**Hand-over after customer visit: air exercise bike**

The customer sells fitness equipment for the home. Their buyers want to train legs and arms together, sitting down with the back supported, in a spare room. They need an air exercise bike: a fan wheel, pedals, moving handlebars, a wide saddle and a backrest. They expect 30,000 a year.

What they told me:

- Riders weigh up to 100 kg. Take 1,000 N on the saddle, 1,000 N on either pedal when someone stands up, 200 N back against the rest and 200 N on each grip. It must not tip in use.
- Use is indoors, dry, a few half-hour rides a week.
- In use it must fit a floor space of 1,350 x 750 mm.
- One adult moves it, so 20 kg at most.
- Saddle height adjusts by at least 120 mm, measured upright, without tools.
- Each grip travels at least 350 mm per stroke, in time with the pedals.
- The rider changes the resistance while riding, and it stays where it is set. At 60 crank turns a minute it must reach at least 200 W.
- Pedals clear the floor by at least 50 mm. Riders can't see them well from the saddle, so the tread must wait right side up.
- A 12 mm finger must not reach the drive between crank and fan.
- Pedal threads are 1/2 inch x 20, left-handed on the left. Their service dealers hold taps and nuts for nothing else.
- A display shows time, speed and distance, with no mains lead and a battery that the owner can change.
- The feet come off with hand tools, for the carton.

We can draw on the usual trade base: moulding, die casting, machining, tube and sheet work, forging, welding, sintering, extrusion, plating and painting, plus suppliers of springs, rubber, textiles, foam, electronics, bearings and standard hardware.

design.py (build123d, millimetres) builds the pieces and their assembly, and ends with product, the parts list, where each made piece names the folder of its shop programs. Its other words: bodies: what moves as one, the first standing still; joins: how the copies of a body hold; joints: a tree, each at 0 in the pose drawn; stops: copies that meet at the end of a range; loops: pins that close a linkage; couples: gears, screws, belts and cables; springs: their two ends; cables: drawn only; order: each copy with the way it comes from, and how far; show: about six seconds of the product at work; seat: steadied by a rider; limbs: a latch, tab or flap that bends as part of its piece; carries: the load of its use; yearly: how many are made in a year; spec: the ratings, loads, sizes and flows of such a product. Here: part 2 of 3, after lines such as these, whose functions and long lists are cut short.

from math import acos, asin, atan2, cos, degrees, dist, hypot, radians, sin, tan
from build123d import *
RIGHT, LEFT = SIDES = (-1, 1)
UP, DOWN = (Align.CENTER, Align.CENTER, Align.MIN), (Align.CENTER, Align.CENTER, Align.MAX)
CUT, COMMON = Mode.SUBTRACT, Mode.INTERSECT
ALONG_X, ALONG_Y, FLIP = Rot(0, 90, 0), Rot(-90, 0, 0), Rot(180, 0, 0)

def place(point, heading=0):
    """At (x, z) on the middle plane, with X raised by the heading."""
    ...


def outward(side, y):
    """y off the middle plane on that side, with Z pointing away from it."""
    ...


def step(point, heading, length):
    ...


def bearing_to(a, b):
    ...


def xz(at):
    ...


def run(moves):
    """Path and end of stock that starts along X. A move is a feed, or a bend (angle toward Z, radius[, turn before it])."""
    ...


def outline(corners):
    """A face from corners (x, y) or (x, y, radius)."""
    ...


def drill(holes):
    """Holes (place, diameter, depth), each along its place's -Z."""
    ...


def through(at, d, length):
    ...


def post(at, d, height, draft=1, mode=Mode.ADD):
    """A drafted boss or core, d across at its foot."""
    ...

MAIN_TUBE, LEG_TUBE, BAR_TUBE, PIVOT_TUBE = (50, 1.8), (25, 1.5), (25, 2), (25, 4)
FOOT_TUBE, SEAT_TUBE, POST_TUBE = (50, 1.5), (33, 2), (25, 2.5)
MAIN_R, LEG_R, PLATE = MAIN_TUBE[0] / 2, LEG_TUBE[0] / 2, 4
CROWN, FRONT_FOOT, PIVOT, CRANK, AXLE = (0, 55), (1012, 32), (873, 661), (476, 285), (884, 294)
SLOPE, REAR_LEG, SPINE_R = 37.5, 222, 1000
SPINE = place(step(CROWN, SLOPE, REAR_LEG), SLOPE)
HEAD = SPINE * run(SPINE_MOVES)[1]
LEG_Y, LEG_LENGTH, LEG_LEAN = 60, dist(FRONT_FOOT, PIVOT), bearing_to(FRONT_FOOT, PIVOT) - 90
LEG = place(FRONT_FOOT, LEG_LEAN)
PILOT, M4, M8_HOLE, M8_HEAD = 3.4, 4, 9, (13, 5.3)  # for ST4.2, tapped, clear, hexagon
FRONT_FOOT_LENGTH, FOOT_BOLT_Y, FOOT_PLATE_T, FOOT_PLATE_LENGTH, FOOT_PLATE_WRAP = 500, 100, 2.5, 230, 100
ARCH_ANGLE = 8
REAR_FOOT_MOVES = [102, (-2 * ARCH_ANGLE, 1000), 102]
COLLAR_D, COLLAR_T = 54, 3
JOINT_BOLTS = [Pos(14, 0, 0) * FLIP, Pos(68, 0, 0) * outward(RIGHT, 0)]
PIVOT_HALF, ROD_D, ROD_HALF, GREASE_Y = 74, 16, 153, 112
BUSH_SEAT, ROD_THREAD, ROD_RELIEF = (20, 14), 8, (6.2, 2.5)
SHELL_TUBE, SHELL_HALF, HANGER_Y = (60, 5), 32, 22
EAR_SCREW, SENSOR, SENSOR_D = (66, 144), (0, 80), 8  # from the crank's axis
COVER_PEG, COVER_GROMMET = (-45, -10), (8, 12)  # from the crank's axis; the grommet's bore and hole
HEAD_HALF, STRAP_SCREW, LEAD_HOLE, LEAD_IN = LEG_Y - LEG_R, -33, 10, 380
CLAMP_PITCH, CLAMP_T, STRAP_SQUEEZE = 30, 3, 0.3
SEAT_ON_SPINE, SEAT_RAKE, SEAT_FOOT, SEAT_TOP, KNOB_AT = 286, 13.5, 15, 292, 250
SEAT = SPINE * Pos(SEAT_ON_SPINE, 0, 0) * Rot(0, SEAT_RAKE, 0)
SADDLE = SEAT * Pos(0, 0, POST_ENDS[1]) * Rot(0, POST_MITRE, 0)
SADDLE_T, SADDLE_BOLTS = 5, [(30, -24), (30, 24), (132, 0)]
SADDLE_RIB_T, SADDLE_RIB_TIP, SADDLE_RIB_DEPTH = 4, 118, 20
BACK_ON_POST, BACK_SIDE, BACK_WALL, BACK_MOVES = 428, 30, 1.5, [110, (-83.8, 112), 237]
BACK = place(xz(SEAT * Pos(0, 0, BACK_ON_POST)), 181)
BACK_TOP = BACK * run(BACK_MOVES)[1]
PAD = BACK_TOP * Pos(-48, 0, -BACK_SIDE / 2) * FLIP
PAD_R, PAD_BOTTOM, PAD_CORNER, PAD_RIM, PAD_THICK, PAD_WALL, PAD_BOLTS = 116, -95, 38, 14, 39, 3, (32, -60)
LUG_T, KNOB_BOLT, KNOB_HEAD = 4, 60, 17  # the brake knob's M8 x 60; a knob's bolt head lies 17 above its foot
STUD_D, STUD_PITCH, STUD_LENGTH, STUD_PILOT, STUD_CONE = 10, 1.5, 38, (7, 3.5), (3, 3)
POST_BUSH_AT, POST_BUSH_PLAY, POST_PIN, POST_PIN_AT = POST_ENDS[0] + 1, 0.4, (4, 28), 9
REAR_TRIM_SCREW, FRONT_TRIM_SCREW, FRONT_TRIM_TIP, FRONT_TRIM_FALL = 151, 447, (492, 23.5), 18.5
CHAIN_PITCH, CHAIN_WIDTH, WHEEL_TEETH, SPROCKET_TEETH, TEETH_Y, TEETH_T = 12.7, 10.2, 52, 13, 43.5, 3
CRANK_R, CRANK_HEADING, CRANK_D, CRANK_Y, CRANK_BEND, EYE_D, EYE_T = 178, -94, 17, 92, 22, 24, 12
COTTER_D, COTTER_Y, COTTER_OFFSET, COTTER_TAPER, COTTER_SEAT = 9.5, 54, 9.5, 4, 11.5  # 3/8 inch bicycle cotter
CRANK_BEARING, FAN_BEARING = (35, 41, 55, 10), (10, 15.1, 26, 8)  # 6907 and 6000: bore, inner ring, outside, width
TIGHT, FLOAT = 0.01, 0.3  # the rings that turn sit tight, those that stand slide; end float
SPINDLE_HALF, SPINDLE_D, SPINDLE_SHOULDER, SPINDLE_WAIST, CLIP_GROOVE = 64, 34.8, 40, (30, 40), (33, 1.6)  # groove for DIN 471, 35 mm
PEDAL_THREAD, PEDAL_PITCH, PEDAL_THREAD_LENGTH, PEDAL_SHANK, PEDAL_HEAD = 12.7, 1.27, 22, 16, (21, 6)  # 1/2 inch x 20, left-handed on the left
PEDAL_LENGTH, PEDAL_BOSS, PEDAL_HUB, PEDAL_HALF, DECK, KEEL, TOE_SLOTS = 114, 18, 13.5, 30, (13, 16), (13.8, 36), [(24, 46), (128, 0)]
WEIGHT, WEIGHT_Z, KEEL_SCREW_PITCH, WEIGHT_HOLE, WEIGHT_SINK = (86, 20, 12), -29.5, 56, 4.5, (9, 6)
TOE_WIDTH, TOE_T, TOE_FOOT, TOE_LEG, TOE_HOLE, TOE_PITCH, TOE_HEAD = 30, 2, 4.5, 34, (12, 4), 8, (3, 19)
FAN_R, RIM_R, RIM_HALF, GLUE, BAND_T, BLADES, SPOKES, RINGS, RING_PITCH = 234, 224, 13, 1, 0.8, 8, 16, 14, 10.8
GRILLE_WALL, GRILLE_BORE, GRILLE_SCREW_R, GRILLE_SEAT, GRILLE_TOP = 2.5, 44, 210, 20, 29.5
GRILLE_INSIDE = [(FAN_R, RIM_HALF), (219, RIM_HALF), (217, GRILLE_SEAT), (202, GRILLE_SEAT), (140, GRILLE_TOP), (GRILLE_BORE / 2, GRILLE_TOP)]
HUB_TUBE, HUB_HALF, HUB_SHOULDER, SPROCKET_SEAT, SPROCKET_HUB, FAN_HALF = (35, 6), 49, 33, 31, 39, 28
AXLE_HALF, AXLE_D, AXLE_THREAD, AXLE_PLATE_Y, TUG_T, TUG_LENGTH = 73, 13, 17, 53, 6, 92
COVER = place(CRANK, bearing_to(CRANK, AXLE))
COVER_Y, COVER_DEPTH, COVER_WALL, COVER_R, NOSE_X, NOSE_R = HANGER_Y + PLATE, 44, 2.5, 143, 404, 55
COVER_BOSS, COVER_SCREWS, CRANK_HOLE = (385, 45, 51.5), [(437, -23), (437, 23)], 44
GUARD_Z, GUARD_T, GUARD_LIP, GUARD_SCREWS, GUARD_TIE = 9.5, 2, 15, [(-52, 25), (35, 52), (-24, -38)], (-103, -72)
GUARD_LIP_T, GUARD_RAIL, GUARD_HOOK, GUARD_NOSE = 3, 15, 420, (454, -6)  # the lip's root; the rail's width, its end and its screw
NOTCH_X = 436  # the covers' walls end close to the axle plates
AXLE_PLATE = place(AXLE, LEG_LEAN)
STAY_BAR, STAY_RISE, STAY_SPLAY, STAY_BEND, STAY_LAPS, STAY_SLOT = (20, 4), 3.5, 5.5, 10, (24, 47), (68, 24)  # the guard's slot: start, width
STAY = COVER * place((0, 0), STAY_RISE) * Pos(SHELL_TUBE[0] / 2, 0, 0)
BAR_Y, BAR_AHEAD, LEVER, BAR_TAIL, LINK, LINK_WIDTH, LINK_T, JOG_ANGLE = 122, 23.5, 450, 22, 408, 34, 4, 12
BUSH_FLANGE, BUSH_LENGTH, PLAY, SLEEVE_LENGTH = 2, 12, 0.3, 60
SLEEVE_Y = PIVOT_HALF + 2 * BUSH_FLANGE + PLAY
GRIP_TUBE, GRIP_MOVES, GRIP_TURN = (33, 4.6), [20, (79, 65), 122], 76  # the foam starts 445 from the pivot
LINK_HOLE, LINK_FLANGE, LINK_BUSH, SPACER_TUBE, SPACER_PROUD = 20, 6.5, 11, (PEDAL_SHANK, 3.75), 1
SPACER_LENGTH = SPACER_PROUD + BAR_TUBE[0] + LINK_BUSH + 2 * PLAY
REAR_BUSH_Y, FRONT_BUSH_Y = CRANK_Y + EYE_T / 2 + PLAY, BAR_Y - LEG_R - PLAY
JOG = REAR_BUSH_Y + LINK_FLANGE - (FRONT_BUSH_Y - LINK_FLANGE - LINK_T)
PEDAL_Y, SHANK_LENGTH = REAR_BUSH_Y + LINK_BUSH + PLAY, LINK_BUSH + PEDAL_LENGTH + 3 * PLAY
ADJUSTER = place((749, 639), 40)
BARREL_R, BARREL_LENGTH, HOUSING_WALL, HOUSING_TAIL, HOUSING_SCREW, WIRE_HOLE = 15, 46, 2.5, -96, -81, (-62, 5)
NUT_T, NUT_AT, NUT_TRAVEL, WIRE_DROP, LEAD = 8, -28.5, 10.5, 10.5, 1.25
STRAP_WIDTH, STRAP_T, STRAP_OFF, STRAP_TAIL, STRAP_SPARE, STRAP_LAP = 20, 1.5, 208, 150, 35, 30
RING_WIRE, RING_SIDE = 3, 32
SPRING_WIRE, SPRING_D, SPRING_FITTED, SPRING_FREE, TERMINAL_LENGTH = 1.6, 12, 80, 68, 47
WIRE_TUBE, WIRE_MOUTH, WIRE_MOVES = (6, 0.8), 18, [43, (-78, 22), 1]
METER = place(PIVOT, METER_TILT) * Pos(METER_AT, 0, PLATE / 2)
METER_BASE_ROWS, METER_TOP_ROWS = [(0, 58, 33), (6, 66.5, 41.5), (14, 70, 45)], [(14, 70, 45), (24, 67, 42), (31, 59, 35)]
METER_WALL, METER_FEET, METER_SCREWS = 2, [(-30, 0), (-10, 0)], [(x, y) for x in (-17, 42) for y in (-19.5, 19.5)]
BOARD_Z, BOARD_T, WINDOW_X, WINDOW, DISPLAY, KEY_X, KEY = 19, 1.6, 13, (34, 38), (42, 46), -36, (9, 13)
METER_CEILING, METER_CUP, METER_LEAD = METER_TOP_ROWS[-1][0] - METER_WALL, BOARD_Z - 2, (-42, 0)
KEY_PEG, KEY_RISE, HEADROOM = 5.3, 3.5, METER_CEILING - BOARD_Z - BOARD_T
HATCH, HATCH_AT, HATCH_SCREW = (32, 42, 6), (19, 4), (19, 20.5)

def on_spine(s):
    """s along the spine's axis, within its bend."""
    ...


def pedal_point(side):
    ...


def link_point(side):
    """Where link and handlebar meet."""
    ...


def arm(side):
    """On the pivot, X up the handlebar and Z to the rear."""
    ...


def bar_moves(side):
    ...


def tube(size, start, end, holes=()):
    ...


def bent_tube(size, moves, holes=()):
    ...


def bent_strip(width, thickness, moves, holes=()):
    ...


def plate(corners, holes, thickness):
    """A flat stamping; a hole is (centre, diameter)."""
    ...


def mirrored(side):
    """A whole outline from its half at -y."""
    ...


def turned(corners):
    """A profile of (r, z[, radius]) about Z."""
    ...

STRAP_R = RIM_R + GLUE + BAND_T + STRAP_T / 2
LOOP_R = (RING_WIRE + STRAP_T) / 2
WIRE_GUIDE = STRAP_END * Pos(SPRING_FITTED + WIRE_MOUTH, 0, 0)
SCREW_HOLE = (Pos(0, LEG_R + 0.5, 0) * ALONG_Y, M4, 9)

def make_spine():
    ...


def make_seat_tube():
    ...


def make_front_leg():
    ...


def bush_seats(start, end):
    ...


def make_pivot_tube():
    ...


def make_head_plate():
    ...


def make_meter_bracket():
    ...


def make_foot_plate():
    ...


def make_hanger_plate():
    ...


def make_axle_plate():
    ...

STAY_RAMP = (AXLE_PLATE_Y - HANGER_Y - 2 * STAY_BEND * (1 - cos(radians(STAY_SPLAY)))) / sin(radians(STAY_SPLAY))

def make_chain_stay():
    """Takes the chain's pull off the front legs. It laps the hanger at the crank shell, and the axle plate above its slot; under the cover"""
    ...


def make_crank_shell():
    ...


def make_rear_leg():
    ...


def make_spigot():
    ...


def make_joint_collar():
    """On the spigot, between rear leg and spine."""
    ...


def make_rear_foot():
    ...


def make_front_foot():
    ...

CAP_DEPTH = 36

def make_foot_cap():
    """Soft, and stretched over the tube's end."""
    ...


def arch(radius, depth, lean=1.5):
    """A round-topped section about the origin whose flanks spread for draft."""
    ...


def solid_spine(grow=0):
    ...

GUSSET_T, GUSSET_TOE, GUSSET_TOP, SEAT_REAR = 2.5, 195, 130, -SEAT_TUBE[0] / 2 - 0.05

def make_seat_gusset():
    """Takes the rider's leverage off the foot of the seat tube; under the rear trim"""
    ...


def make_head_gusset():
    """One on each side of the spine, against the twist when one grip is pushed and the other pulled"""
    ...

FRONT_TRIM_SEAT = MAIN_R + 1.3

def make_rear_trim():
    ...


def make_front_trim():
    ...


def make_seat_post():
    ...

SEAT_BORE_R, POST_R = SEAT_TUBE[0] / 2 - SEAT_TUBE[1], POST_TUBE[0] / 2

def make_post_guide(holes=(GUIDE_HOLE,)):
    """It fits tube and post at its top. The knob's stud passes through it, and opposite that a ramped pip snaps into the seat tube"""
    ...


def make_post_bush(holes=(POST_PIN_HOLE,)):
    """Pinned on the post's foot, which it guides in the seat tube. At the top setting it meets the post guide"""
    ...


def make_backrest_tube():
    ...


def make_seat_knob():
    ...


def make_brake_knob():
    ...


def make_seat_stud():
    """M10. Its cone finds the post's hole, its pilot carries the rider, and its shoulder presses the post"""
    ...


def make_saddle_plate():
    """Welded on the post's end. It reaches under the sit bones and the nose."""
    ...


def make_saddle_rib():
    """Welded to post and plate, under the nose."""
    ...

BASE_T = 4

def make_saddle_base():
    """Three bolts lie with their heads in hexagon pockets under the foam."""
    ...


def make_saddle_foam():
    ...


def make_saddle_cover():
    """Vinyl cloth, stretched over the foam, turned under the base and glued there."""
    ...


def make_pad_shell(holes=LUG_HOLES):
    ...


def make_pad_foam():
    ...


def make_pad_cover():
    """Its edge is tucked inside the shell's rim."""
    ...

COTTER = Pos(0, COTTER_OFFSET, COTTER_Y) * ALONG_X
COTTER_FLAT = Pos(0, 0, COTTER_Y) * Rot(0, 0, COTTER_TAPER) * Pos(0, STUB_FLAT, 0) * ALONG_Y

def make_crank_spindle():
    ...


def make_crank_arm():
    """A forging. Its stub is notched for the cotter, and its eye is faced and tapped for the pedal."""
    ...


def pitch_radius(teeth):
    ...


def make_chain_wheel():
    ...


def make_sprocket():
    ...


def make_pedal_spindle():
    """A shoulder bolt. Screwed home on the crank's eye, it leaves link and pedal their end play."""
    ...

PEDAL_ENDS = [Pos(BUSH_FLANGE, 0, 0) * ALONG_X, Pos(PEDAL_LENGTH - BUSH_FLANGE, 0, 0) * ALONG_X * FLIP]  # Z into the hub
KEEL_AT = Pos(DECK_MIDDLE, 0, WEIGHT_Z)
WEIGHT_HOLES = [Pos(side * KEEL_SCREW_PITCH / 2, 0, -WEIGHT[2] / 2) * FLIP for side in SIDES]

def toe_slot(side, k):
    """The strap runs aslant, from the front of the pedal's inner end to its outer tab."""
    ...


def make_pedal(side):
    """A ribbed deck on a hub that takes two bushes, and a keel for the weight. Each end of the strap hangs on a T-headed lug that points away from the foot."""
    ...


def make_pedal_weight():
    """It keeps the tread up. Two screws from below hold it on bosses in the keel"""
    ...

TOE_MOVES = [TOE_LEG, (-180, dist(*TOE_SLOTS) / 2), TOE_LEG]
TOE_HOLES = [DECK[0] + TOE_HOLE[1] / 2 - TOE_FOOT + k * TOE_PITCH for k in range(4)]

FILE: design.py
def make_toe_strap():
    with BuildPart() as p:
        add(bent_strip(TOE_WIDTH, TOE_T, TOE_MOVES))
        with BuildSketch():
            with Locations(*[(x, 0) for x in TOE_HOLES]):
                RectangleRounded(TOE_HOLE[1], TOE_HOLE[0], 0.5)
        extrude(amount=150, both=True, mode=CUT)
    return p.part


# ---- Fan wheel
GATE_FLAT = RIM_R - 0.7  # sinks the gate's stub under the rim's face
GRILLE_SCREWS = [step((0, 0), 90 * k, GRILLE_SCREW_R) for k in range(4)]

def make_fan():
    """Flat blades, each with a middle rib, between a hub and the rim that carries the band."""
    edge = [(r - 0.5, z - 0.5) for r, z in GRILLE_INSIDE[1:5]]
    half = [(HUB_TUBE[0] / 2 + 1, 0), (RIM_R - 1, 0), (RIM_R - 1, RIM_HALF - 0.5), *edge, (40, edge[-1][1]), (HUB_TUBE[0] / 2 + 1, FAN_HALF - 1)]
    with BuildPart() as blade:
        with BuildSketch(Plane.YZ):
            Polygon((-1.6, 0), (-1.25, -30), (1.25, -30), (1.6, 0), (1.25, 30), (-1.25, 30), align=None)
        extrude(amount=RIM_R)
        with BuildSketch(Plane.XZ):
            add(outline(half[2:] + [(r, -z) for r, z in half[:1:-1]]))
        extrude(amount=2, both=True, mode=COMMON)
        with Locations((RIM_R / 2 + 15, 0)):
            Box(RIM_R - 33, 14, 3)
    with BuildPart() as p:
        add(turned([(RIM_R - 3.6, 0), (RIM_R - 3.4, -RIM_HALF), (RIM_R - 0.15, -RIM_HALF), (RIM_R, 0), (RIM_R - 0.15, RIM_HALF), (RIM_R - 3.4, RIM_HALF)]))
        with BuildSketch(Plane.XZ):
            Polygon((GATE_FLAT, 0), *mirrored([(GATE_FLAT - 0.15, -RIM_HALF), (FAN_R, -RIM_HALF)]), align=None)
        extrude(amount=30, both=True, mode=CUT)
        hub = HUB_TUBE[0] / 2
        add(turned([(hub, -FAN_HALF), (hub + 3, -FAN_HALF), (hub + 3.4, -1.5), (45, -1.5), (45, 1.5), (hub + 3.4, 1.5), (hub + 3, FAN_HALF), (hub, FAN_HALF)]))
        with PolarLocations(0, BLADES):
            add(blade.part)
        for at in (Pos(*at) * side for at in GRILLE_SCREWS for side in (Pos(), FLIP)):
            post(at, 9.6, GRILLE_SEAT)
            post(at * Pos(0, 0, GRILLE_SEAT) * FLIP, PILOT + 0.1, GRILLE_SEAT - 1.5, 0.5, CUT)
    return p.part


def make_grille():
    """A dish of rings and spokes that turns with the fan."""
    outside = [(r + GRILLE_WALL * (k in (1, 2)), z + GRILLE_WALL) for k, (r, z) in enumerate(GRILLE_INSIDE)]
    with BuildSketch() as slots:
        for k in range(RINGS):
            inner = 52 + k * RING_PITCH
            gaps = [(r, 180 / SPOKES - degrees(asin(2.5 / r))) for r in (inner, inner + 4.8)]
            arcs = [Edge.make_three_point_arc(*(step((0, 0), f * angle, r) for f in (-1, 0, 1))) for r, angle in gaps]
            with PolarLocations(0, SPOKES, 180 / SPOKES):
                add(Face(Wire([*arcs, *(Edge.make_line(arcs[0] @ t, arcs[1] @ t) for t in (0, 1))])))
    with BuildPart() as p:
        add(turned(GRILLE_INSIDE + outside[::-1]))
        extrude(slots.sketch, amount=40, dir=(0, 0, 1), mode=CUT)
        drill([(Pos(*at, GRILLE_TOP), 4.5, 20) for at in GRILLE_SCREWS])
    return p.part


BAND_WIDTH, BAND_R = 2 * RIM_HALF - 1, RIM_R + GLUE + BAND_T / 2


def make_heat_band():
    """A strip, rolled, butt-welded to a closed hoop and dressed flush. It is bonded on the rim, between the grilles' flanges."""
    return tube((2 * BAND_R + BAND_T, BAND_T), -BAND_WIDTH / 2, BAND_WIDTH / 2)


def make_band_bedding():
    """Silicone adhesive on the primed rim; a jig centres the band while it cures. It gives as the wheel warms and grows"""
    return tube((2 * (RIM_R + GLUE), GLUE), -BAND_WIDTH / 2, BAND_WIDTH / 2)


SPROCKET_PILOT = SPROCKET_SEAT - 0.15


def make_fan_hub():
    """Knurled under the fan and the sprocket, whose fit ends short of the bearing's seat. The left seat is deeper than its bearing goes in."""
    outside, seat, floor = HUB_TUBE[0] / 2, (FAN_BEARING[2] - TIGHT) / 2, HUB_HALF - FAN_BEARING[3]
    bore, fit, pilot = outside - HUB_TUBE[1], SPROCKET_SEAT / 2, SPROCKET_PILOT / 2
    return turned([(seat, -HUB_HALF), (outside, -HUB_HALF), (outside, HUB_SHOULDER), (fit, HUB_SHOULDER), (fit, floor), (pilot, floor + 0.5), (pilot, HUB_HALF),
                   (seat, HUB_HALF), (seat, floor), (bore, floor), (bore, FLOAT - floor), (seat, FLOAT - floor)])


def make_fan_axle():
    """M10 at both ends."""
    r, shoulder = FAN_BEARING[0] / 2, HUB_HALF - FAN_BEARING[3]
    half = [(AXLE_D / 2, shoulder), (r, shoulder), (r, AXLE_HALF - 1), (r - 1, AXLE_HALF), (0, AXLE_HALF)]
    return turned(half + [(x, -z) for x, z in half[::-1]])


AXLE_SPACER = (14, 1.9)


def make_axle_spacer():
    return tube(AXLE_SPACER, 0, AXLE_PLATE_Y - HUB_HALF)


def belt_shape(big, small, gap):
    lean = degrees(asin((big - small) / gap))
    a, b = step((0, 0), 90 - lean, big), step((gap, 0), 90 - lean, small)
    c, d = (b[0], -b[1]), (a[0], -a[1])
    return Face(Wire([Edge.make_line(b, a), Edge.make_three_point_arc(a, (-big, 0), d), Edge.make_line(d, c), Edge.make_three_point_arc(c, (gap + small, 0), b)]))


# ---- Chain covers
CUP_FLOOR, NOSE_BOSS = AXLE_PLATE_Y + PLATE - COVER_Y, AXLE_PLATE_Y - COVER_Y - GUARD_Z
COVER_PEG_SIZE = (COVER_GROMMET[0] + 0.4, 5.6, 48.7, 1.5)  # outside, bore, length, lead-in
EAR, REAR_PEG, GUARD_EYE, *GUARD_CUPS = [xz(COVER.inverse() * place(CRANK) * place(at)) for at in (EAR_SCREW, COVER_PEG, SENSOR, *GUARD_SCREWS)]


def cover_body(side, inset):
    """With a step behind the fan, a low disc round the crank, and a boss with a hood over the axle nut."""
    top = COVER_DEPTH - inset
    with BuildPart() as p:
        with BuildSketch():
            add(belt_shape(COVER_R - inset, NOSE_R - inset, NOSE_X))
        extrude(amount=top, taper=2)
        fillet(p.faces().sort_by(Axis.Z)[-1].edges(), 6 - inset)
        with Locations((NOSE_X, 0, top - 1.5)):
            Cone(298 + inset / 2, 302 + inset / 2, 2, align=UP, mode=CUT)
        post(Pos(0, 0, top - 0.5), 152 - inset, 1.7, 60)
        post(Pos(COVER_BOSS[0], 0, top - 2), 2 * (COVER_BOSS[1] - inset * 0.7), COVER_BOSS[2] - COVER_DEPTH + 2, 25)
        with BuildSketch(Plane.XY.offset(COVER_BOSS[2] - inset - 0.5)):
            half, high, low = 22 - 0.6 * inset, -side * (18 - 0.6 * inset), side * (30 - 0.6 * inset)
            add(outline([(COVER_BOSS[0] + x, y, r) for x, y, r in ((-half, high, 5), (half, high, 5), (half, low, half - 2), (-half, low, half - 2))][::side]))
        extrude(amount=5, taper=35)
        for at in COVER_SCREWS:
            post(Pos(*at, CUP_FLOOR + COVER_WALL - inset), 9 + 1.8 * inset, 30, -1, CUT)
    return p.part


def make_chain_cover(side):
    with BuildPart() as p:
        add(cover_body(side, 0))
        with BuildSketch():
            with Locations((EAR[0], -side * (EAR[1] - 8))):
                SlotOverall(32, 16, rotation=90)
        extrude(amount=COVER_WALL)
        add(cover_body(side, COVER_WALL), mode=CUT)
        if side == RIGHT:  # boss for the chain guard's rear screw
            tie, length = Pos(*GUARD_TIE, GUARD_Z + GUARD_T), COVER_DEPTH - COVER_WALL - GUARD_Z - GUARD_T
            post(tie, 8.4, length + 0.5, -0.6)
            post(tie, PILOT + 0.15, length, 0.5, CUT)
        else:  # a hollow peg, pushed into a grommet in the hanger, holds the rear end
            (d, bore, length, lead), neck = COVER_PEG_SIZE, Pos(REAR_PEG[0], -REAR_PEG[1], -PLATE - 2)
            post(neck, d, length + 0.5, -0.5)
            post(neck * FLIP, d, lead, 20)
            post(neck * Pos(0, 0, -lead), bore, length + lead, 0.5, CUT)
        with BuildSketch(Plane.XZ):  # clear of the grille
            add(outline([(150, 0), (500, 0), (500, 12), (170, 12)]))
        extrude(amount=COVER_R, both=True, mode=CUT)
        with BuildPart(mode=CUT):  # notch for the axle plate and the tug
            with BuildSketch(Plane.XZ):
                add(outline([(NOTCH_X, 0), (500, 0), (500, 38.5), (NOTCH_X + 2, 38.5)]))
            extrude(amount=COVER_R, both=True)
            for at in COVER_SCREWS:
                post(Pos(*at, CUP_FLOOR - 1), 14.5, 10, -1, CUT)
        with Locations((COVER_BOSS[0], -side * 21, COVER_BOSS[2])):  # vent
            Box(50, 4, 2 * COVER_WALL, mode=CUT)
        drill([(Pos(0, 0, COVER_BOSS[2]), CRANK_HOLE, 20), (Pos(EAR[0], -side * EAR[1], 3), 4.5, 3)] + [(Pos(*at, CUP_FLOOR + 3), 4.5, 3) for at in COVER_SCREWS])
    return p.part

def guard_body(inset):
    gap = COVER_WALL + 0.8 + (GUARD_LIP_T if inset else 0)
    with BuildPart() as p:
        with BuildSketch(Plane.XY.offset(GUARD_Z + inset)):
            add(belt_shape(COVER_R - gap, NOSE_R - gap, NOSE_X))
        extrude(amount=GUARD_LIP - inset, taper=2 if not inset else -1)
    return p.part


def make_chain_guard():
    """Closes the right cover's inner side as far as the grille does not. Its lip stands inside the cover's wall,
    and runs on as a rail round the sprocket, where it shuts the cover's notch behind the axle plate"""
    with BuildPart() as p:
        add(guard_body(0))
        add(guard_body(GUARD_T), mode=CUT)
        for at in GUARD_CUPS:
            post(Pos(*at), 13, GUARD_Z + 1, -2)
            post(Pos(*at, COVER_WALL), 9, GUARD_Z, -2, CUT)
        with BuildPart(mode=CUT):
            post(Pos(dist(CRANK, AXLE), 0), 300, GUARD_Z + GUARD_LIP + 1, -1)
            with BuildSketch(), Locations(cover(RIGHT).inverse() * STAY * outward(RIGHT, COVER_Y) * Pos(STAY_SLOT[0], 0)):  # open slot for the chain stay
                RectangleRounded(STAY_RAMP, STAY_SLOT[1], 3, align=(Align.MIN, Align.CENTER))
            extrude(amount=GUARD_Z + GUARD_LIP)
            with BuildSketch(Plane.XY.offset(GUARD_Z)):  # the rail stays; the wheel goes in under it
                add(belt_shape(COVER_R, NOSE_R, NOSE_X))
                add(belt_shape(COVER_R - GUARD_RAIL, NOSE_R - GUARD_RAIL, NOSE_X), mode=CUT)
                Rectangle(GUARD_HOOK, COVER_R, align=(Align.MIN, Align.MAX), mode=CUT)
            extrude(amount=GUARD_LIP, taper=1, mode=CUT)
        post(Pos(*GUARD_NOSE, GUARD_Z), 8.8, NOSE_BOSS, 0.6)
        post(Pos(*GUARD_NOSE, GUARD_Z + NOSE_BOSS) * FLIP, PILOT + 0.15, NOSE_BOSS - GUARD_T, 0.5, CUT)
        drill([(Pos(*at, 12), d, 12) for at, d in (((0, 0), CRANK_BEARING[2] + 3), (GUARD_EYE, SENSOR_D + 3), *((at, 4.5) for at in (GUARD_TIE, *GUARD_CUPS)))])
    return p.part

# ---- Arms
BAR_HOLES = [through(Pos(BAR_TAIL, 0, 0) * ALONG_Y, SPACER_TUBE[0] + 0.1, 30)]
SLEEVE_HOLES = [(Pos(0, 0, GREASE_Y - SLEEVE_Y) * SCREW_HOLE[0], *SCREW_HOLE[1:]),  # grease hole, shut by a short screw
                through(Pos(0, -BAR_AHEAD, BAR_Y - SLEEVE_Y) * ALONG_X, BAR_TUBE[0], 30)]  # cope for the bar, which stays whole
JOG_R, LINK_CORNER = 10, 16
JOG_RAMP = (JOG - 2 * JOG_R * (1 - cos(radians(JOG_ANGLE)))) / sin(radians(JOG_ANGLE))
JOG_LENGTH = JOG_RAMP * cos(radians(JOG_ANGLE)) + 2 * JOG_R * sin(radians(JOG_ANGLE))
LINK_MOVES = [LINK_WIDTH / 2 + 195, (-JOG_ANGLE, JOG_R), JOG_RAMP, (JOG_ANGLE, JOG_R), LINK - 195 - JOG_LENGTH + LINK_WIDTH / 2]


def make_handlebar(side):
    return bent_tube(BAR_TUBE, bar_moves(side), BAR_HOLES)


def make_pivot_sleeve():
    return tube(PIVOT_TUBE, 0, SLEEVE_LENGTH, SLEEVE_HOLES + bush_seats(0, SLEEVE_LENGTH))


ROD_HOLE, ROD_SHOULDER = (Pos(0, ROD_D / 2, 0) * ALONG_Y, 4.5, 3.5), SLEEVE_Y + SLEEVE_LENGTH + BUSH_FLANGE + PLAY


def make_pivot_rod():
    """Plain under all bushes. A washer and a lock nut against each shoulder keep the arms on, and a screw's tip in the middle hole stops it turning"""
    r, neck, run_out = ROD_THREAD / 2, ROD_RELIEF[0] / 2, ROD_SHOULDER + ROD_RELIEF[1]
    half = [(ROD_D / 2, ROD_SHOULDER), (neck, ROD_SHOULDER), (neck, run_out), (r, run_out), (r, ROD_HALF - 1), (r - 1, ROD_HALF), (0, ROD_HALF)]
    with BuildPart() as p:
        add(turned(half + [(x, -z) for x, z in half[::-1]]))
        drill([ROD_HOLE])
    return p.part


def bush(bore, outside, length, flange, thickness):
    draft, seat = 0.01, outside / 2 + 0.045
    return turned([(bore / 2, -length), (seat - draft * length, -length), (seat, 0), (flange / 2, 0),
                   (flange / 2 - draft * thickness, thickness), (bore / 2 + draft * (length + thickness), thickness)])


def make_pivot_bush():
    return bush(ROD_D + 0.4, BUSH_SEAT[0], BUSH_LENGTH, PIVOT_TUBE[0], BUSH_FLANGE)


def make_link_bush():
    return bush(PEDAL_SHANK + 0.4, LINK_HOLE, LINK_BUSH - LINK_FLANGE, 24, LINK_FLANGE)


def make_pivot_cap():
    """Pushed on the nut's hexagon."""
    depth, washer = ROD_HALF - ROD_SHOULDER + 0.5, LARGE_WASHER[2]
    with BuildPart() as p:
        add(turned([(0, washer), (9, washer), (9.2, 9), (12, 9), (12.3, 0), (14, 0), (13.7, depth + 3, 7), (0, depth + 3)]))
        with Locations((0, 0, washer)):
            add(hexagon(HEX[8][0] - 0.4, depth - washer), mode=CUT)
    return p.part


def make_grip():
    return bent_tube(GRIP_TUBE, GRIP_MOVES)


def make_end_plug():
    r = BAR_TUBE[0] / 2 - BAR_TUBE[1] + 0.3
    return turned([(r - 2, -12), (r, -12), (r, 0), (17.5, 0), (17.3, 4, 2), (12, 4), (11, 3), (8, 3), (7, 4), (0, 4), (0, 1), (r - 2.2, 1)])


def make_link():
    with BuildPart() as p:
        add(bent_strip(LINK_WIDTH, LINK_T, LINK_MOVES))
        with BuildSketch():
            with Locations(((LINK + LINK_WIDTH) / 2, 0)):
                RectangleRounded(LINK + LINK_WIDTH, LINK_WIDTH, LINK_CORNER)
                with GridLocations(LINK, 0, 2, 1):
                    Circle(LINK_HOLE / 2, mode=CUT)
        extrude(amount=20, both=True, mode=COMMON)
    return p.part


def make_link_spacer():
    """Welded through the bar. The bolt clamps it alone, and the link's bush runs on its inner end."""
    return tube(SPACER_TUBE, 0, SPACER_LENGTH)


# ---- Brake
STRAP_START = HEAD * Pos(PLATE + STRAP_T / 2, 0, STRAP_SCREW + STRAP_SPARE) * Rot(0, 90, 0)
STRAP_CLAMP = HEAD * Pos(PLATE + STRAP_T - STRAP_SQUEEZE, 0, STRAP_SCREW) * ALONG_X * Rot(0, 0, 90)
CLAMP_OUTLINE, CLAMP_HOLES = mirrored([(-22, -7, 3), (22, -7, 3)]), [((side * CLAMP_PITCH / 2, 0), 4.5) for side in SIDES]
RING_HEIGHT, RING_CORNER = RING_SIDE * cos(radians(30)), (RING_WIRE + SPRING_WIRE) / 2
RING_BACK = RING_HEIGHT - 2 * RING_CORNER  # from the spring's end to the ring's bar


def strap_moves():
    """A spare end, the clamp, forward to the rim, round the wheel, and up to a loop round the ring."""
    lap, knee, close = STRAP_SPARE + 7.5, 3, 15
    centre, heading = xz(STRAP_START * Pos(lap, 0, knee)), bearing_to(xz(STRAP_START), xz(STRAP_START * Pos(1, 0, 0)))
    gap = dist(centre, AXLE)
    way = bearing_to(centre, AXLE) + degrees(asin((STRAP_R + knee) / gap))
    ramp = (LOOP_R * (1 + cos(radians(close))) - knee * (1 - cos(radians(close))) - STRAP_T - 0.05) / sin(radians(close))
    return [lap, (way - heading, knee), (gap**2 - (STRAP_R + knee) ** 2) ** 0.5, (STRAP_OFF - 450 - way, STRAP_R), STRAP_TAIL - RING_BACK,
            (180 + close, LOOP_R), ramp, (-close, knee), STRAP_LAP]


def make_brake_strap():
    """Webbing without holes. The loop's lap is sewn with a box stitch."""
    return bent_strip(STRAP_WIDTH, STRAP_T, strap_moves())


def make_strap_clamp():
    """Slacken its two screws, and pull the strap's spare end through to take up stretch"""
    return plate(CLAMP_OUTLINE, CLAMP_HOLES, CLAMP_T)


def make_wire_guide():
    """An elbow in the spine's underside: it turns the wire toward the spring, and the terminal slides in its straight end"""
    return bent_tube(WIRE_TUBE, WIRE_MOVES)


def make_brake_spring():
    return tube((SPRING_D, SPRING_WIRE), 0, SPRING_FITTED)


HOUSING_SEAT, HOUSING_HOLE = -6, (ALONG_X * Pos(0, 0, 1), 8.5, 6)


def housing_body(inset):
    """A barrel along the screw, and a low box behind it over the wire."""
    with BuildPart() as box:
        with BuildSketch(Plane.XY.offset(-50)):
            with Locations(((HOUSING_TAIL - 30) / 2, 0)):
                RectangleRounded(-HOUSING_TAIL - 30 - 2 * inset, 2 * (BARREL_R + 2 - inset), 4 - inset)
        extrude(amount=70, taper=1)
        split(bisect_by=Plane(place((-BARREL_LENGTH, -5 - inset), -15)), keep=Keep.BOTTOM)
    with BuildPart() as p:
        with BuildSketch(Plane.YZ.offset(1)):
            add(arch(BARREL_R - inset, 50, 1))
        extrude(amount=-BARREL_LENGTH - 2)
        with BuildSketch(Plane.XZ):
            add(outline([(0.3 - inset, -50), (-0.3 - inset, 16), (inset - BARREL_LENGTH + 0.3, 16), (inset - BARREL_LENGTH - 0.5, -50)]))
        extrude(amount=20, both=True, mode=COMMON)
        add(box.part)
        post(Pos(HOUSING_SCREW, 0, HOUSING_SEAT - 10 * inset), 9 + 1.4 * inset, 50, -1, CUT)
    return p.part


def make_adjuster_housing(holes=(HOUSING_HOLE,)):
    with BuildPart() as p:
        add(housing_body(0))
        add(housing_body(HOUSING_WALL), mode=CUT)
        add(solid_spine(0.03).moved(ADJUSTER.inverse() * SPINE), mode=CUT)
        split(bisect_by=Plane(ADJUSTER.inverse() * on_spine(655) * Pos(0, 0, 14)))
        post(Pos(HOUSING_SCREW, 0, HOUSING_SEAT) * FLIP, 4.7, 10, mode=CUT)
        drill(holes)
    return p.part


NUT_OUTLINE = [(-12, -15, 1), (12, -15, 2), (12, 12, 11.9), (-12, 12, 11.9),
               (-12, 1 - WIRE_DROP, 1), (1, 1 - WIRE_DROP, 0.9), (1, -1 - WIRE_DROP, 0.9), (-12, -1 - WIRE_DROP, 1)]


def make_wire_nut():
    """Slides in the barrel without turning; M8. The finished wire is laid into its slot from the side."""
    return plate(NUT_OUTLINE, [((0, 0), 8)], NUT_T)


# ---- Meter
def meter_body(rows, inset, closed):
    """closed: the row that is the floor or the roof."""
    with BuildPart() as p:
        for k, (z, a, b) in enumerate(rows):
            with BuildSketch(Plane.XY.offset(z + inset * (k == closed) * (1 - closed))):
                Ellipse(a - inset * (1.15 - 0.3 * (k == closed)), b - inset * (1.15 - 0.3 * (k == closed)))
        loft()
    return p.part


def hatch_plate(inset):
    with BuildPart() as p:
        with BuildSketch(), Locations(HATCH_AT):
            RectangleRounded(HATCH[0] - 2 * inset, HATCH[1] - 2 * inset, HATCH[2] - inset)
        extrude(amount=METER_WALL)
    return p.part


def make_meter_hatch():
    """Under the cell, clear of the bracket; a tongue and one screw hold it."""
    with BuildPart() as p:
        add(hatch_plate(0.2))
        with Locations((HATCH_AT[0], HATCH_AT[1] - HATCH[1] / 2 + 1, METER_WALL)):
            Box(14, 8, 1.5, align=UP)
        drill([(Pos(*HATCH_SCREW, METER_WALL), 3.2, METER_WALL)])
    return p.part


def make_meter_base():
    with BuildPart() as p:
        add(meter_body(METER_BASE_ROWS, 0, 0))
        add(meter_body(METER_BASE_ROWS, METER_WALL, 0), mode=CUT)
        with Locations((HATCH_SCREW[0], HATCH_SCREW[1] + 2, 1)):
            Box(11, 11, 3, align=UP)
        post(Pos(*HATCH_SCREW, 1), 6.4, 10)
        post(Pos(*HATCH_SCREW, 1), 2.4, 10, 0.6, CUT)
        add(hatch_plate(0), mode=CUT)
        for at in METER_FEET:
            post(Pos(*at, 1), 8.8, 10)
            post(Pos(*at), PILOT + 0.1, 11, 0.6, CUT)
        for at in METER_SCREWS:
            post(Pos(*at, 1), 10.2, BOARD_Z - 1)
            post(Pos(*at), 6.8, METER_CUP, mode=CUT)
        drill([(Pos(*at, BOARD_Z), 3.2, 3) for at in METER_SCREWS] + [(Pos(METER_LEAD[0], 0, 3), 10, 3)])
    return p.part


def make_meter_top():
    with BuildPart() as p:
        add(meter_body(METER_TOP_ROWS, 0, 2))
        add(meter_body(METER_TOP_ROWS, METER_WALL, 2), mode=CUT)
        for at in METER_SCREWS:
            post(Pos(*at, METER_CEILING + 0.5) * FLIP, 6, HEADROOM + 0.5)
            post(Pos(*at, BOARD_Z + BOARD_T), 2.4, HEADROOM, 0.6, CUT)
        with BuildSketch(Plane.XY.offset(METER_CEILING - 0.5)):
            with Locations((WINDOW_X, 0)):
                RectangleRounded(*WINDOW, 3)
            with Locations((KEY_X, 0)):
                Ellipse(KEY[0] + 0.3, KEY[1] + 0.3)
        extrude(amount=3, mode=CUT)
    return p.part


def make_meter_key():
    """A key on a thin diaphragm, whose frame is caught between board and case. Its peg presses the switch."""
    with BuildPart() as p:
        with BuildSketch():
            RectangleRounded(2 * KEY[0] + 6, 2 * KEY[1] + 6, 3)
        extrude(amount=HEADROOM)
        with BuildSketch():
            RectangleRounded(2 * KEY[0] + 3, 2 * KEY[1] + 3, 1.5)
        extrude(amount=HEADROOM - 0.8, mode=CUT)
        with BuildSketch(Plane.XY.offset(HEADROOM)):
            Ellipse(*KEY)
        extrude(amount=KEY_RISE)
        fillet(p.faces().sort_by(Axis.Z)[-1].edges(), 1.2)
        with Locations((0, 0, HEADROOM)):
            Cylinder(2, HEADROOM - KEY_PEG, align=DOWN)
    return p.part


BOARD_OUTLINE = [(-50, -17), (-26, -26), (40, -26), (47, -21), (47, 21), (40, 26), (-26, 26), (-50, 17)]


def make_meter_board():
    return plate(BOARD_OUTLINE, [(at, 3.2) for at in METER_SCREWS], BOARD_T)


# ---- Bought parts
HEX = {6: (10, 5.2, 7), 8: (13, 6.8, 9.2), 10: (16, 8.4, 8.4)}  # across flats, nut, with its nylon ring
WASHER_T, LARGE_WASHER, SPRING_WASHER = 1.6, (8.4, 24, 2), (4.3, 8, 0.5)


def hexagon(flats, height):
    with BuildPart() as p:
        with BuildSketch():
            RegularPolygon(flats / 2, 6, major_radius=False)
        extrude(amount=height)
    return p.part


def nut(d, flats, height, ring=0):
    with BuildPart() as p:
        add(hexagon(flats, height))
        if ring:
            with Locations((0, 0, height)):
                Cone(0.47 * flats, 0.4 * flats, ring - height, align=UP)
        Cylinder(d / 2, 40, mode=CUT)
    return p.part


def hex_bolt(length):
    with BuildPart() as p:
        add(hexagon(*M8_HEAD))
        Cylinder(4, length, align=DOWN)
    return p.part


def round_screw(d, length, head, height, tip=0.6, socket=0):
    """Pan head with a cross, or button head with a hexagon socket."""
    with BuildPart() as p:
        add(turned([(0, -length), (d / 2 - min(tip, 0.4 * d), -length), (d / 2, tip - length), (d / 2, 0), (head / 2, 0),
                    (head / 2, height * (0.15 if socket else 0.55)), (head * 0.3, height), (0, height)]))
        with Locations((0, 0, height / 2)):
            if socket:
                add(hexagon(socket, height), mode=CUT)
            else:
                Box(head / 2, head / 9, height, align=UP, mode=CUT)
                Box(head / 9, head / 2, height, align=UP, mode=CUT)
    return p.part


def tapping(d, length):
    return round_screw(d, length, 1.9 * d, 0.83 * d, 0.8 * d)


def ring(bore, outside, width):
    return tube((outside, (outside - bore) / 2), 0, width)


def make_chain():
    """Drawn as a band that is hollow where the teeth run"""
    gap, big, small = dist(CRANK, AXLE), pitch_radius(WHEEL_TEETH), pitch_radius(SPROCKET_TEETH)
    with BuildPart() as p:
        with BuildSketch():
            add(belt_shape(big + 4.5, small + 4.5, gap))
            add(belt_shape(big - 2, small - 2, gap), mode=CUT)
        extrude(amount=CHAIN_WIDTH / 2, both=True)
        with BuildSketch():
            add(belt_shape(big + 3.3, small + 3.9, gap))
        extrude(amount=1.65, both=True, mode=CUT)
    return p.part


def make_circlip():
    with BuildPart() as p:
        add(ring(CLIP_GROOVE[0], 40, 1.5))
        with Locations((18, 0)):
            Box(10, 2, 4, mode=CUT)
    return p.part


def make_cotter():
    """Its tapered flat wedges on the arm's notch; M6."""
    with BuildPart() as p:
        with Locations((0, 0, COTTER_SEAT - 3)):
            Cylinder(COTTER_D / 2, 30, align=DOWN)
        with Locations(COTTER.inverse() * COTTER_FLAT):
            Box(60, 12, 5, align=DOWN, mode=CUT)
        with Locations((0, 0, COTTER_SEAT - 3)):
            Cylinder(2.99, 13, align=UP)
    return p.part


def spring_pin(d, length):
    return tube((d, d / 5), -length / 2, length / 2)


def make_strap_ring():
    path = outline([(0, -RING_SIDE / 2, RING_CORNER), (RING_HEIGHT, 0, RING_CORNER), (0, RING_SIDE / 2, RING_CORNER)]).outer_wire()
    with BuildPart() as p:
        with BuildSketch(Plane(path @ 0, z_dir=path % 0)):
            Circle(RING_WIRE / 2)
        sweep(path=path)
    return p.part


def make_chain_tug():
    with BuildPart() as p:
        Cylinder(9, TUG_T)
        with Locations(ALONG_X):
            Cylinder(2.99, TUG_LENGTH, align=UP)
        Cylinder(5.1, TUG_T, mode=CUT)
    return p.part


def make_wire_terminal():
    """The spring's hook lies in its eye"""
    with BuildPart() as p:
        with Locations((0, 0, 4)):
            Cylinder(2, TERMINAL_LENGTH - 4, align=UP)
        with Locations(Pos(0, 0, 0.9) * ALONG_X):
            Cylinder(4.4, 2)
            Cylinder(1.8, 2, mode=CUT)
    return p.part


def make_tube_plug():
    ribs = BACK_SIDE - 2 * BACK_WALL + 0.6
    with BuildPart() as p:
        with BuildSketch():
            RectangleRounded(BACK_SIDE, BACK_SIDE, 3)
        extrude(amount=3)
        with BuildSketch():
            RectangleRounded(ribs, ribs, 2)
        extrude(amount=-10)
    return p.part


def make_bar_plug():
    """In the handlebar's lower end"""
    r = BAR_TUBE[0] / 2 - BAR_TUBE[1] + 0.3
    return turned([(0, -10), (r, -10), (r, 0), (LEG_R, 0), (LEG_R, 2.5, 1), (0, 2.5)])


def make_grommet(wall, bore=2.4, hole=6):
    """It grips the sensor's lead, or the left cover's peg"""
    r, neck, lip = bore / 2, hole / 2, hole / 2 + 1.5
    return turned([(r, -1), (lip, -1), (lip, 0), (neck, 0), (neck, wall), (lip, wall), (lip, wall + 1), (r, wall + 1)])


def make_reed_sensor():
    """M8."""
    r = SENSOR_D / 2
    return turned([(0, -14), (r, -14), (r, 0), (6, 0), (6, 2), (r, 2), (r, 12), (0, 12)])


def make_display():
    with BuildPart() as p:
        Box(*DISPLAY, HEADROOM - 0.4, align=UP)
    return p.part


# ---- Places
def crank(side):
    return place(CRANK, bearing_to(CRANK, pedal_point(side)))


def crank_end(side):
    return crank(side) * outward(side, 0)


def bar(side):
    return arm(side) * Pos(-LEVER - BAR_TAIL, side * BAR_Y, -BAR_AHEAD)

def grip(side):
    moves = bar_moves(side)
    return bar(side) * run([*moves[:2], moves[2] - GRIP_MOVES[0]])[1] * Rot(moves[3][2], 0, 0)


def link(side):
    return place(pedal_point(side), bearing_to(pedal_point(side), link_point(side)))


def pedal(side):
    return place(pedal_point(side)) * Pos(0, side * PEDAL_Y, 0) * Rot(0, 0, 90 * side)


def cover(side):
    return COVER * outward(side, COVER_Y)


def flat(side, y):
    """Either side's copy of a plate whose inner face is y off the middle."""
    return outward(RIGHT, y if side == RIGHT else -y - PLATE)


ARCH = place(CROWN) * Rot(0, 0, 90) * run([REAR_FOOT_MOVES[0], (-ARCH_ANGLE, REAR_FOOT_MOVES[1][1])])[1].inverse()
CAPS = [place(FRONT_FOOT) * outward(side, FRONT_FOOT_LENGTH / 2) for side in SIDES] + [ARCH * Rot(0, -90, 0), ARCH * run(REAR_FOOT_MOVES)[1] * ALONG_X]
WHEEL = place(AXLE) * outward(RIGHT, 0)
PIVOT_TOP = place(PIVOT, 30) * outward(RIGHT, 0)
SEAT_KNOB = SEAT * Pos(0, 0, KNOB_AT) * outward(RIGHT, POST_R + STUD_LENGTH - KNOB_HEAD)
BRAKE_KNOB = ADJUSTER * ALONG_X
BOARD = METER * Pos(0, 0, BOARD_Z)
BUSHES = [place(PIVOT) * outward(side, y) * way for side in SIDES for y, way in ((PIVOT_HALF, Pos()), (SLEEVE_Y, FLIP), (SLEEVE_Y + SLEEVE_LENGTH, Pos()))]
GROMMETS = [HEAD * Pos(0, 0, LEAD_HOLE) * ALONG_X, METER * Pos(*METER_LEAD, -PLATE)]
PIVOT_SCREWS = [arm(side) * Pos(0, side * GREASE_Y, LEG_R) for side in SIDES] + [PIVOT_TOP * Pos(0, LEG_R, 0) * ALONG_Y]

LINK_EYES = [at for side in SIDES for at in (place(pedal_point(side)) * outward(side, REAR_BUSH_Y + LINK_FLANGE) * FLIP,
                                             place(link_point(side)) * outward(side, FRONT_BUSH_Y - LINK_FLANGE))]
LUG_Y = BACK_SIDE / 2 + LUG_T
# Each M8 through bolt: its axis, with Z toward the nut, and the faces under head and washer
FRAME_BOLTS = [(SPINE * at * FLIP, -MAIN_R, MAIN_R) for at in JOINT_BOLTS] + [(place(FRONT_FOOT) * Pos(0, side * FOOT_BOLT_Y, 0), -MAIN_R, MAIN_R + FOOT_PLATE_T) for side in SIDES]
PAD_STUDS = [(PAD * Pos(x, 0, -BACK_SIDE / 2) * ALONG_Y, -LUG_Y, LUG_Y) for x in PAD_BOLTS]
SADDLE_STUDS = [(SADDLE * Pos(*at) * FLIP, -SADDLE_T - BASE_T, 0) for at in SADDLE_BOLTS]
LINK_BOLTS = [(place(link_point(side)) * outward(side, BAR_Y + LEG_R + SPACER_PROUD) * FLIP, -WASHER_T, SPACER_LENGTH) for side in SIDES]
BOLTS = FRAME_BOLTS + PAD_STUDS + SADDLE_STUDS
ROD_ENDS = [place(PIVOT) * outward(side, ROD_SHOULDER) for side in SIDES]
COVER_SEATS = [COVER * place(at) * outward(side, COVER_Y + z + COVER_WALL) for side in SIDES for at, z in ((EAR, 0), *((at, CUP_FLOOR) for at in COVER_SCREWS))]
GUARD_SEATS = [cover(RIGHT) * Pos(*at, COVER_WALL) for at in GUARD_CUPS]
KNOB_WASHER = BRAKE_KNOB * Pos(0, 0, -HOUSING_WALL - 0.2) * FLIP

if __name__ == "__main__":
    front_leg, hanger_plate, axle_plate, foot_cap = make_front_leg(), make_hanger_plate(), make_axle_plate(), make_foot_cap()
    crank_arm, pedal_spindle, toe_strap, grille = make_crank_arm(), make_pedal_spindle(), make_toe_strap(), make_grille()
    pivot_bush, link_bush, washer, lock_nut = make_pivot_bush(), make_link_bush(), ring(8.4, 16, WASHER_T), nut(8, *HEX[8])
    short_screw, long_screw, plate_screw = tapping(4.2, 9.5), tapping(4.2, 16), round_screw(M4, 8, 8, 3.1, 0.4)
    crank_seats = [place(CRANK) * outward(side, SHELL_HALF - CRANK_BEARING[3]) for side in SIDES]
    fan_seats = [place(AXLE) * outward(side, HUB_HALF - FAN_BEARING[3]) for side in SIDES]
    assembly = Compound(children=[
        SPINE * make_spine(),  # Spine-1
        SEAT * make_seat_tube(),  # Seat tube-1
        SPINE * outward(RIGHT, -GUSSET_T / 2) * make_seat_gusset(),  # Seat gusset-1
        WIRE_GUIDE * make_wire_guide(),  # Wire guide-1
        SEAT * Pos(0, 0, KNOB_AT) * outward(RIGHT, SEAT_TUBE[0] / 2) * Rot(0, 0, 90) * nut(STUD_D, 17, 8),  # Weld nut-1
        HEAD * ALONG_X * Rot(0, 0, 90) * make_head_plate(),  # Head plate-1
        *[HEAD * Rot(90 - 90 * side, 0, 0) * Pos(0, 0, -PLATE / 2) * make_head_gusset() for side in SIDES],  # Head gusset
        *[LEG * Pos(0, side * LEG_Y, 0) * Rot(0, 0, 90 + 90 * side) * front_leg for side in SIDES],  # Front leg
        *[AXLE_PLATE * flat(side, AXLE_PLATE_Y) * axle_plate for side in SIDES],  # Axle plate
        *[place(CRANK) * flat(side, HANGER_Y) * hanger_plate for side in SIDES],  # Hanger plate
        crank_end(RIGHT) * make_crank_shell(),  # Crank shell-1
        *[STAY * outward(side, COVER_Y + STAY_BAR[1] / 2) * make_chain_stay() for side in SIDES],  # Chain stay
        PIVOT_TOP * make_pivot_tube(),  # Pivot tube-1
        METER * Pos(0, 0, -PLATE) * make_meter_bracket(),  # Meter bracket-1
        place(FRONT_FOOT) * make_foot_plate(),  # Foot plate-1
        place(FRONT_FOOT) * outward(RIGHT, 0) * make_front_foot(),  # Front foot-1
        place(CROWN, SLOPE) * ALONG_X * make_rear_leg(),  # Rear leg-1
        SPINE * ALONG_X * make_spigot(),  # Spigot-1
        SPINE * Pos(-COLLAR_T, 0, 0) * ALONG_X * make_joint_collar(),  # Joint collar-1
        ARCH * make_rear_foot(),  # Rear foot-1
        *[at * Pos(0, 0, -CAP_DEPTH) * foot_cap for at in CAPS],  # Foot cap
        SPINE * make_rear_trim(),  # Rear trim-1
        SPINE * make_front_trim(),  # Front trim-1
        *[SPINE * Pos(s, 0, z) * short_screw for s, z in ((REAR_TRIM_SCREW, MAIN_R + 2.5), (FRONT_TRIM_SCREW, FRONT_TRIM_SEAT))],  # Trim screw
        SEAT * Pos(0, 0, SEAT_TOP) * make_post_guide(),  # Post guide-1
        SEAT * make_seat_post(),  # Seat post-1
        SEAT * Pos(0, 0, POST_BUSH_AT) * make_post_bush(),  # Post bush-1
        SEAT * Pos(0, 0, POST_BUSH_AT + POST_PIN_AT) * ALONG_Y * spring_pin(*POST_PIN),  # Post pin-1
        BACK * make_backrest_tube(),  # Backrest tube-1
        BACK_TOP * ALONG_X * make_tube_plug(),  # Tube plug-1
        SEAT_KNOB * make_seat_knob(),  # Seat knob-1
        BRAKE_KNOB * make_brake_knob(),  # Brake knob-1
        SEAT_KNOB * Pos(0, 0, KNOB_HEAD) * make_seat_stud(),  # Seat stud-1
        BRAKE_KNOB * Pos(0, 0, KNOB_HEAD) * hex_bolt(KNOB_BOLT),  # Knob bolt-1
        SADDLE * make_saddle_plate(),  # Saddle plate-1
        SADDLE * outward(RIGHT, -SADDLE_RIB_T / 2) * make_saddle_rib(),  # Saddle rib-1
        SADDLE * make_saddle_base(),  # Saddle base-1
        SADDLE * make_saddle_foam(),  # Saddle foam-1
        SADDLE * make_saddle_cover(),  # Saddle cover-1
        *[at * Pos(0, 0, head) * FLIP * hex_bolt(35) for at, head, _ in SADDLE_STUDS],  # Saddle bolt
        PAD * make_pad_shell(),  # Pad shell-1
        PAD * make_pad_foam(),  # Pad foam-1
        PAD * make_pad_cover(),  # Pad cover-1
        *[at * Pos(0, 0, head) * FLIP * round_screw(8, 65, 14, 4.4, socket=5) for at, head, _ in FRAME_BOLTS],  # Frame bolt
        *[at * Pos(0, 0, head) * FLIP * round_screw(8, 50, 14, 4.4, socket=5) for at, head, _ in PAD_STUDS],  # Short bolt
        *[at * Pos(0, 0, head) * FLIP * round_screw(8, 55, 14, 4.4, socket=5) for at, head, _ in LINK_BOLTS],  # Link bolt
        *[at * Pos(0, 0, head) * washer for at, head, _ in LINK_BOLTS],  # Head washer
        *[at * Pos(0, 0, face) * ring(*LARGE_WASHER) for at, _, face in LINK_BOLTS],  # Link washer
        *[at * Pos(0, 0, face + LARGE_WASHER[2]) * lock_nut for at, _, face in LINK_BOLTS],  # Link nut
        *[at * Pos(0, 0, face) * washer for at, _, face in BOLTS],  # Washer
        *[at * Pos(0, 0, face + WASHER_T) * lock_nut for at, _, face in BOLTS],  # Lock nut
        *[at * ring(*CRANK_BEARING[:2], CRANK_BEARING[3]) for at in crank_seats],  # Crank bearing inner
        *[at * ring(CRANK_BEARING[1] + 0.6, *CRANK_BEARING[2:]) for at in crank_seats],  # Crank bearing outer
        crank_end(RIGHT) * make_crank_spindle(),  # Crank spindle-1
        crank(RIGHT) * outward(RIGHT, TEETH_Y) * make_chain_wheel(),  # Chain wheel-1
        place(CRANK) * outward(LEFT, SHELL_HALF) * make_circlip(),  # Circlip-1
        crank(LEFT) * Pos(SENSOR[1], 0, 0) * outward(RIGHT, TEETH_Y - 3) * Cylinder(5, 3, align=UP),  # Magnet-1
        place(CRANK) * place(SENSOR) * outward(RIGHT, COVER_Y) * make_reed_sensor(),  # Reed sensor-1
        place(CRANK) * place(SENSOR) * outward(RIGHT, HANGER_Y) * FLIP * lock_nut,  # Sensor nut-1
        *[at * make_grommet(PLATE) for at in GROMMETS],  # Grommet
        SPINE * Pos(LEAD_IN, 0, -MAIN_R) * make_grommet(2),  # Spine grommet-1
        crank_end(RIGHT) * crank_arm,  # Right crank arm-1
        crank_end(LEFT) * crank_arm,  # Left crank arm-1
        *[crank_end(side) * COTTER * make_cotter() for side in SIDES],  # Cotter
        *[crank_end(side) * COTTER * Pos(0, 0, COTTER_SEAT) * ring(6.4, 12, WASHER_T) for side in SIDES],  # Cotter washer
        *[crank_end(side) * COTTER * Pos(0, 0, COTTER_SEAT + WASHER_T) * nut(6, *HEX[6]) for side in SIDES],  # Cotter nut
        place(pedal_point(RIGHT)) * outward(RIGHT, PEDAL_Y + PEDAL_LENGTH + PLAY) * pedal_spindle,  # Right pedal spindle-1
        place(pedal_point(LEFT)) * outward(LEFT, PEDAL_Y + PEDAL_LENGTH + PLAY) * pedal_spindle,  # Left pedal spindle-1
        place(pedal_point(RIGHT)) * outward(RIGHT, CRANK_Y - EYE_T / 2 - 8) * nut(PEDAL_THREAD, 19, 8),  # Right pedal nut-1
        place(pedal_point(LEFT)) * outward(LEFT, CRANK_Y - EYE_T / 2 - 8) * nut(PEDAL_THREAD, 19, 8),  # Left pedal nut-1
        pedal(RIGHT) * make_pedal(RIGHT),  # Right pedal-1
        pedal(LEFT) * make_pedal(LEFT),  # Left pedal-1
        *[pedal(side) * at * FLIP * pivot_bush for side in SIDES for at in PEDAL_ENDS],  # Pedal bush
        *[pedal(side) * KEEL_AT * make_pedal_weight() for side in SIDES],  # Pedal weight
        *[pedal(side) * KEEL_AT * at * Pos(0, 0, -WEIGHT_SINK[1]) * long_screw for side in SIDES for at in WEIGHT_HOLES],  # Keel screw
        *[pedal(side) * toe_slot(side, 0) * place((0, TOE_FOOT), 90) * toe_strap for side in SIDES],  # Toe strap
        WHEEL * make_fan_hub(),  # Fan hub-1
        WHEEL * make_fan(),  # Fan-1
        WHEEL * make_band_bedding(),  # Band bedding-1
        WHEEL * make_heat_band(),  # Heat band-1
        *[place(AXLE) * outward(side, 0) * grille for side in SIDES],  # Grille
        *[place(AXLE) * outward(side, GRILLE_SEAT + GRILLE_WALL) * Pos(*at) * long_screw for side in SIDES for at in GRILLE_SCREWS],  # Grille screw
        WHEEL * Pos(0, 0, TEETH_Y + TEETH_T) * FLIP * make_sprocket(),  # Sprocket-1
        *[at * ring(*FAN_BEARING[:2], FAN_BEARING[3]) for at in fan_seats],  # Fan bearing inner
        *[at * ring(FAN_BEARING[1] + 0.6, *FAN_BEARING[2:]) for at in fan_seats],  # Fan bearing outer
        WHEEL * make_fan_axle(),  # Fan axle-1
        *[place(AXLE) * outward(side, HUB_HALF) * make_axle_spacer() for side in SIDES],  # Axle spacer
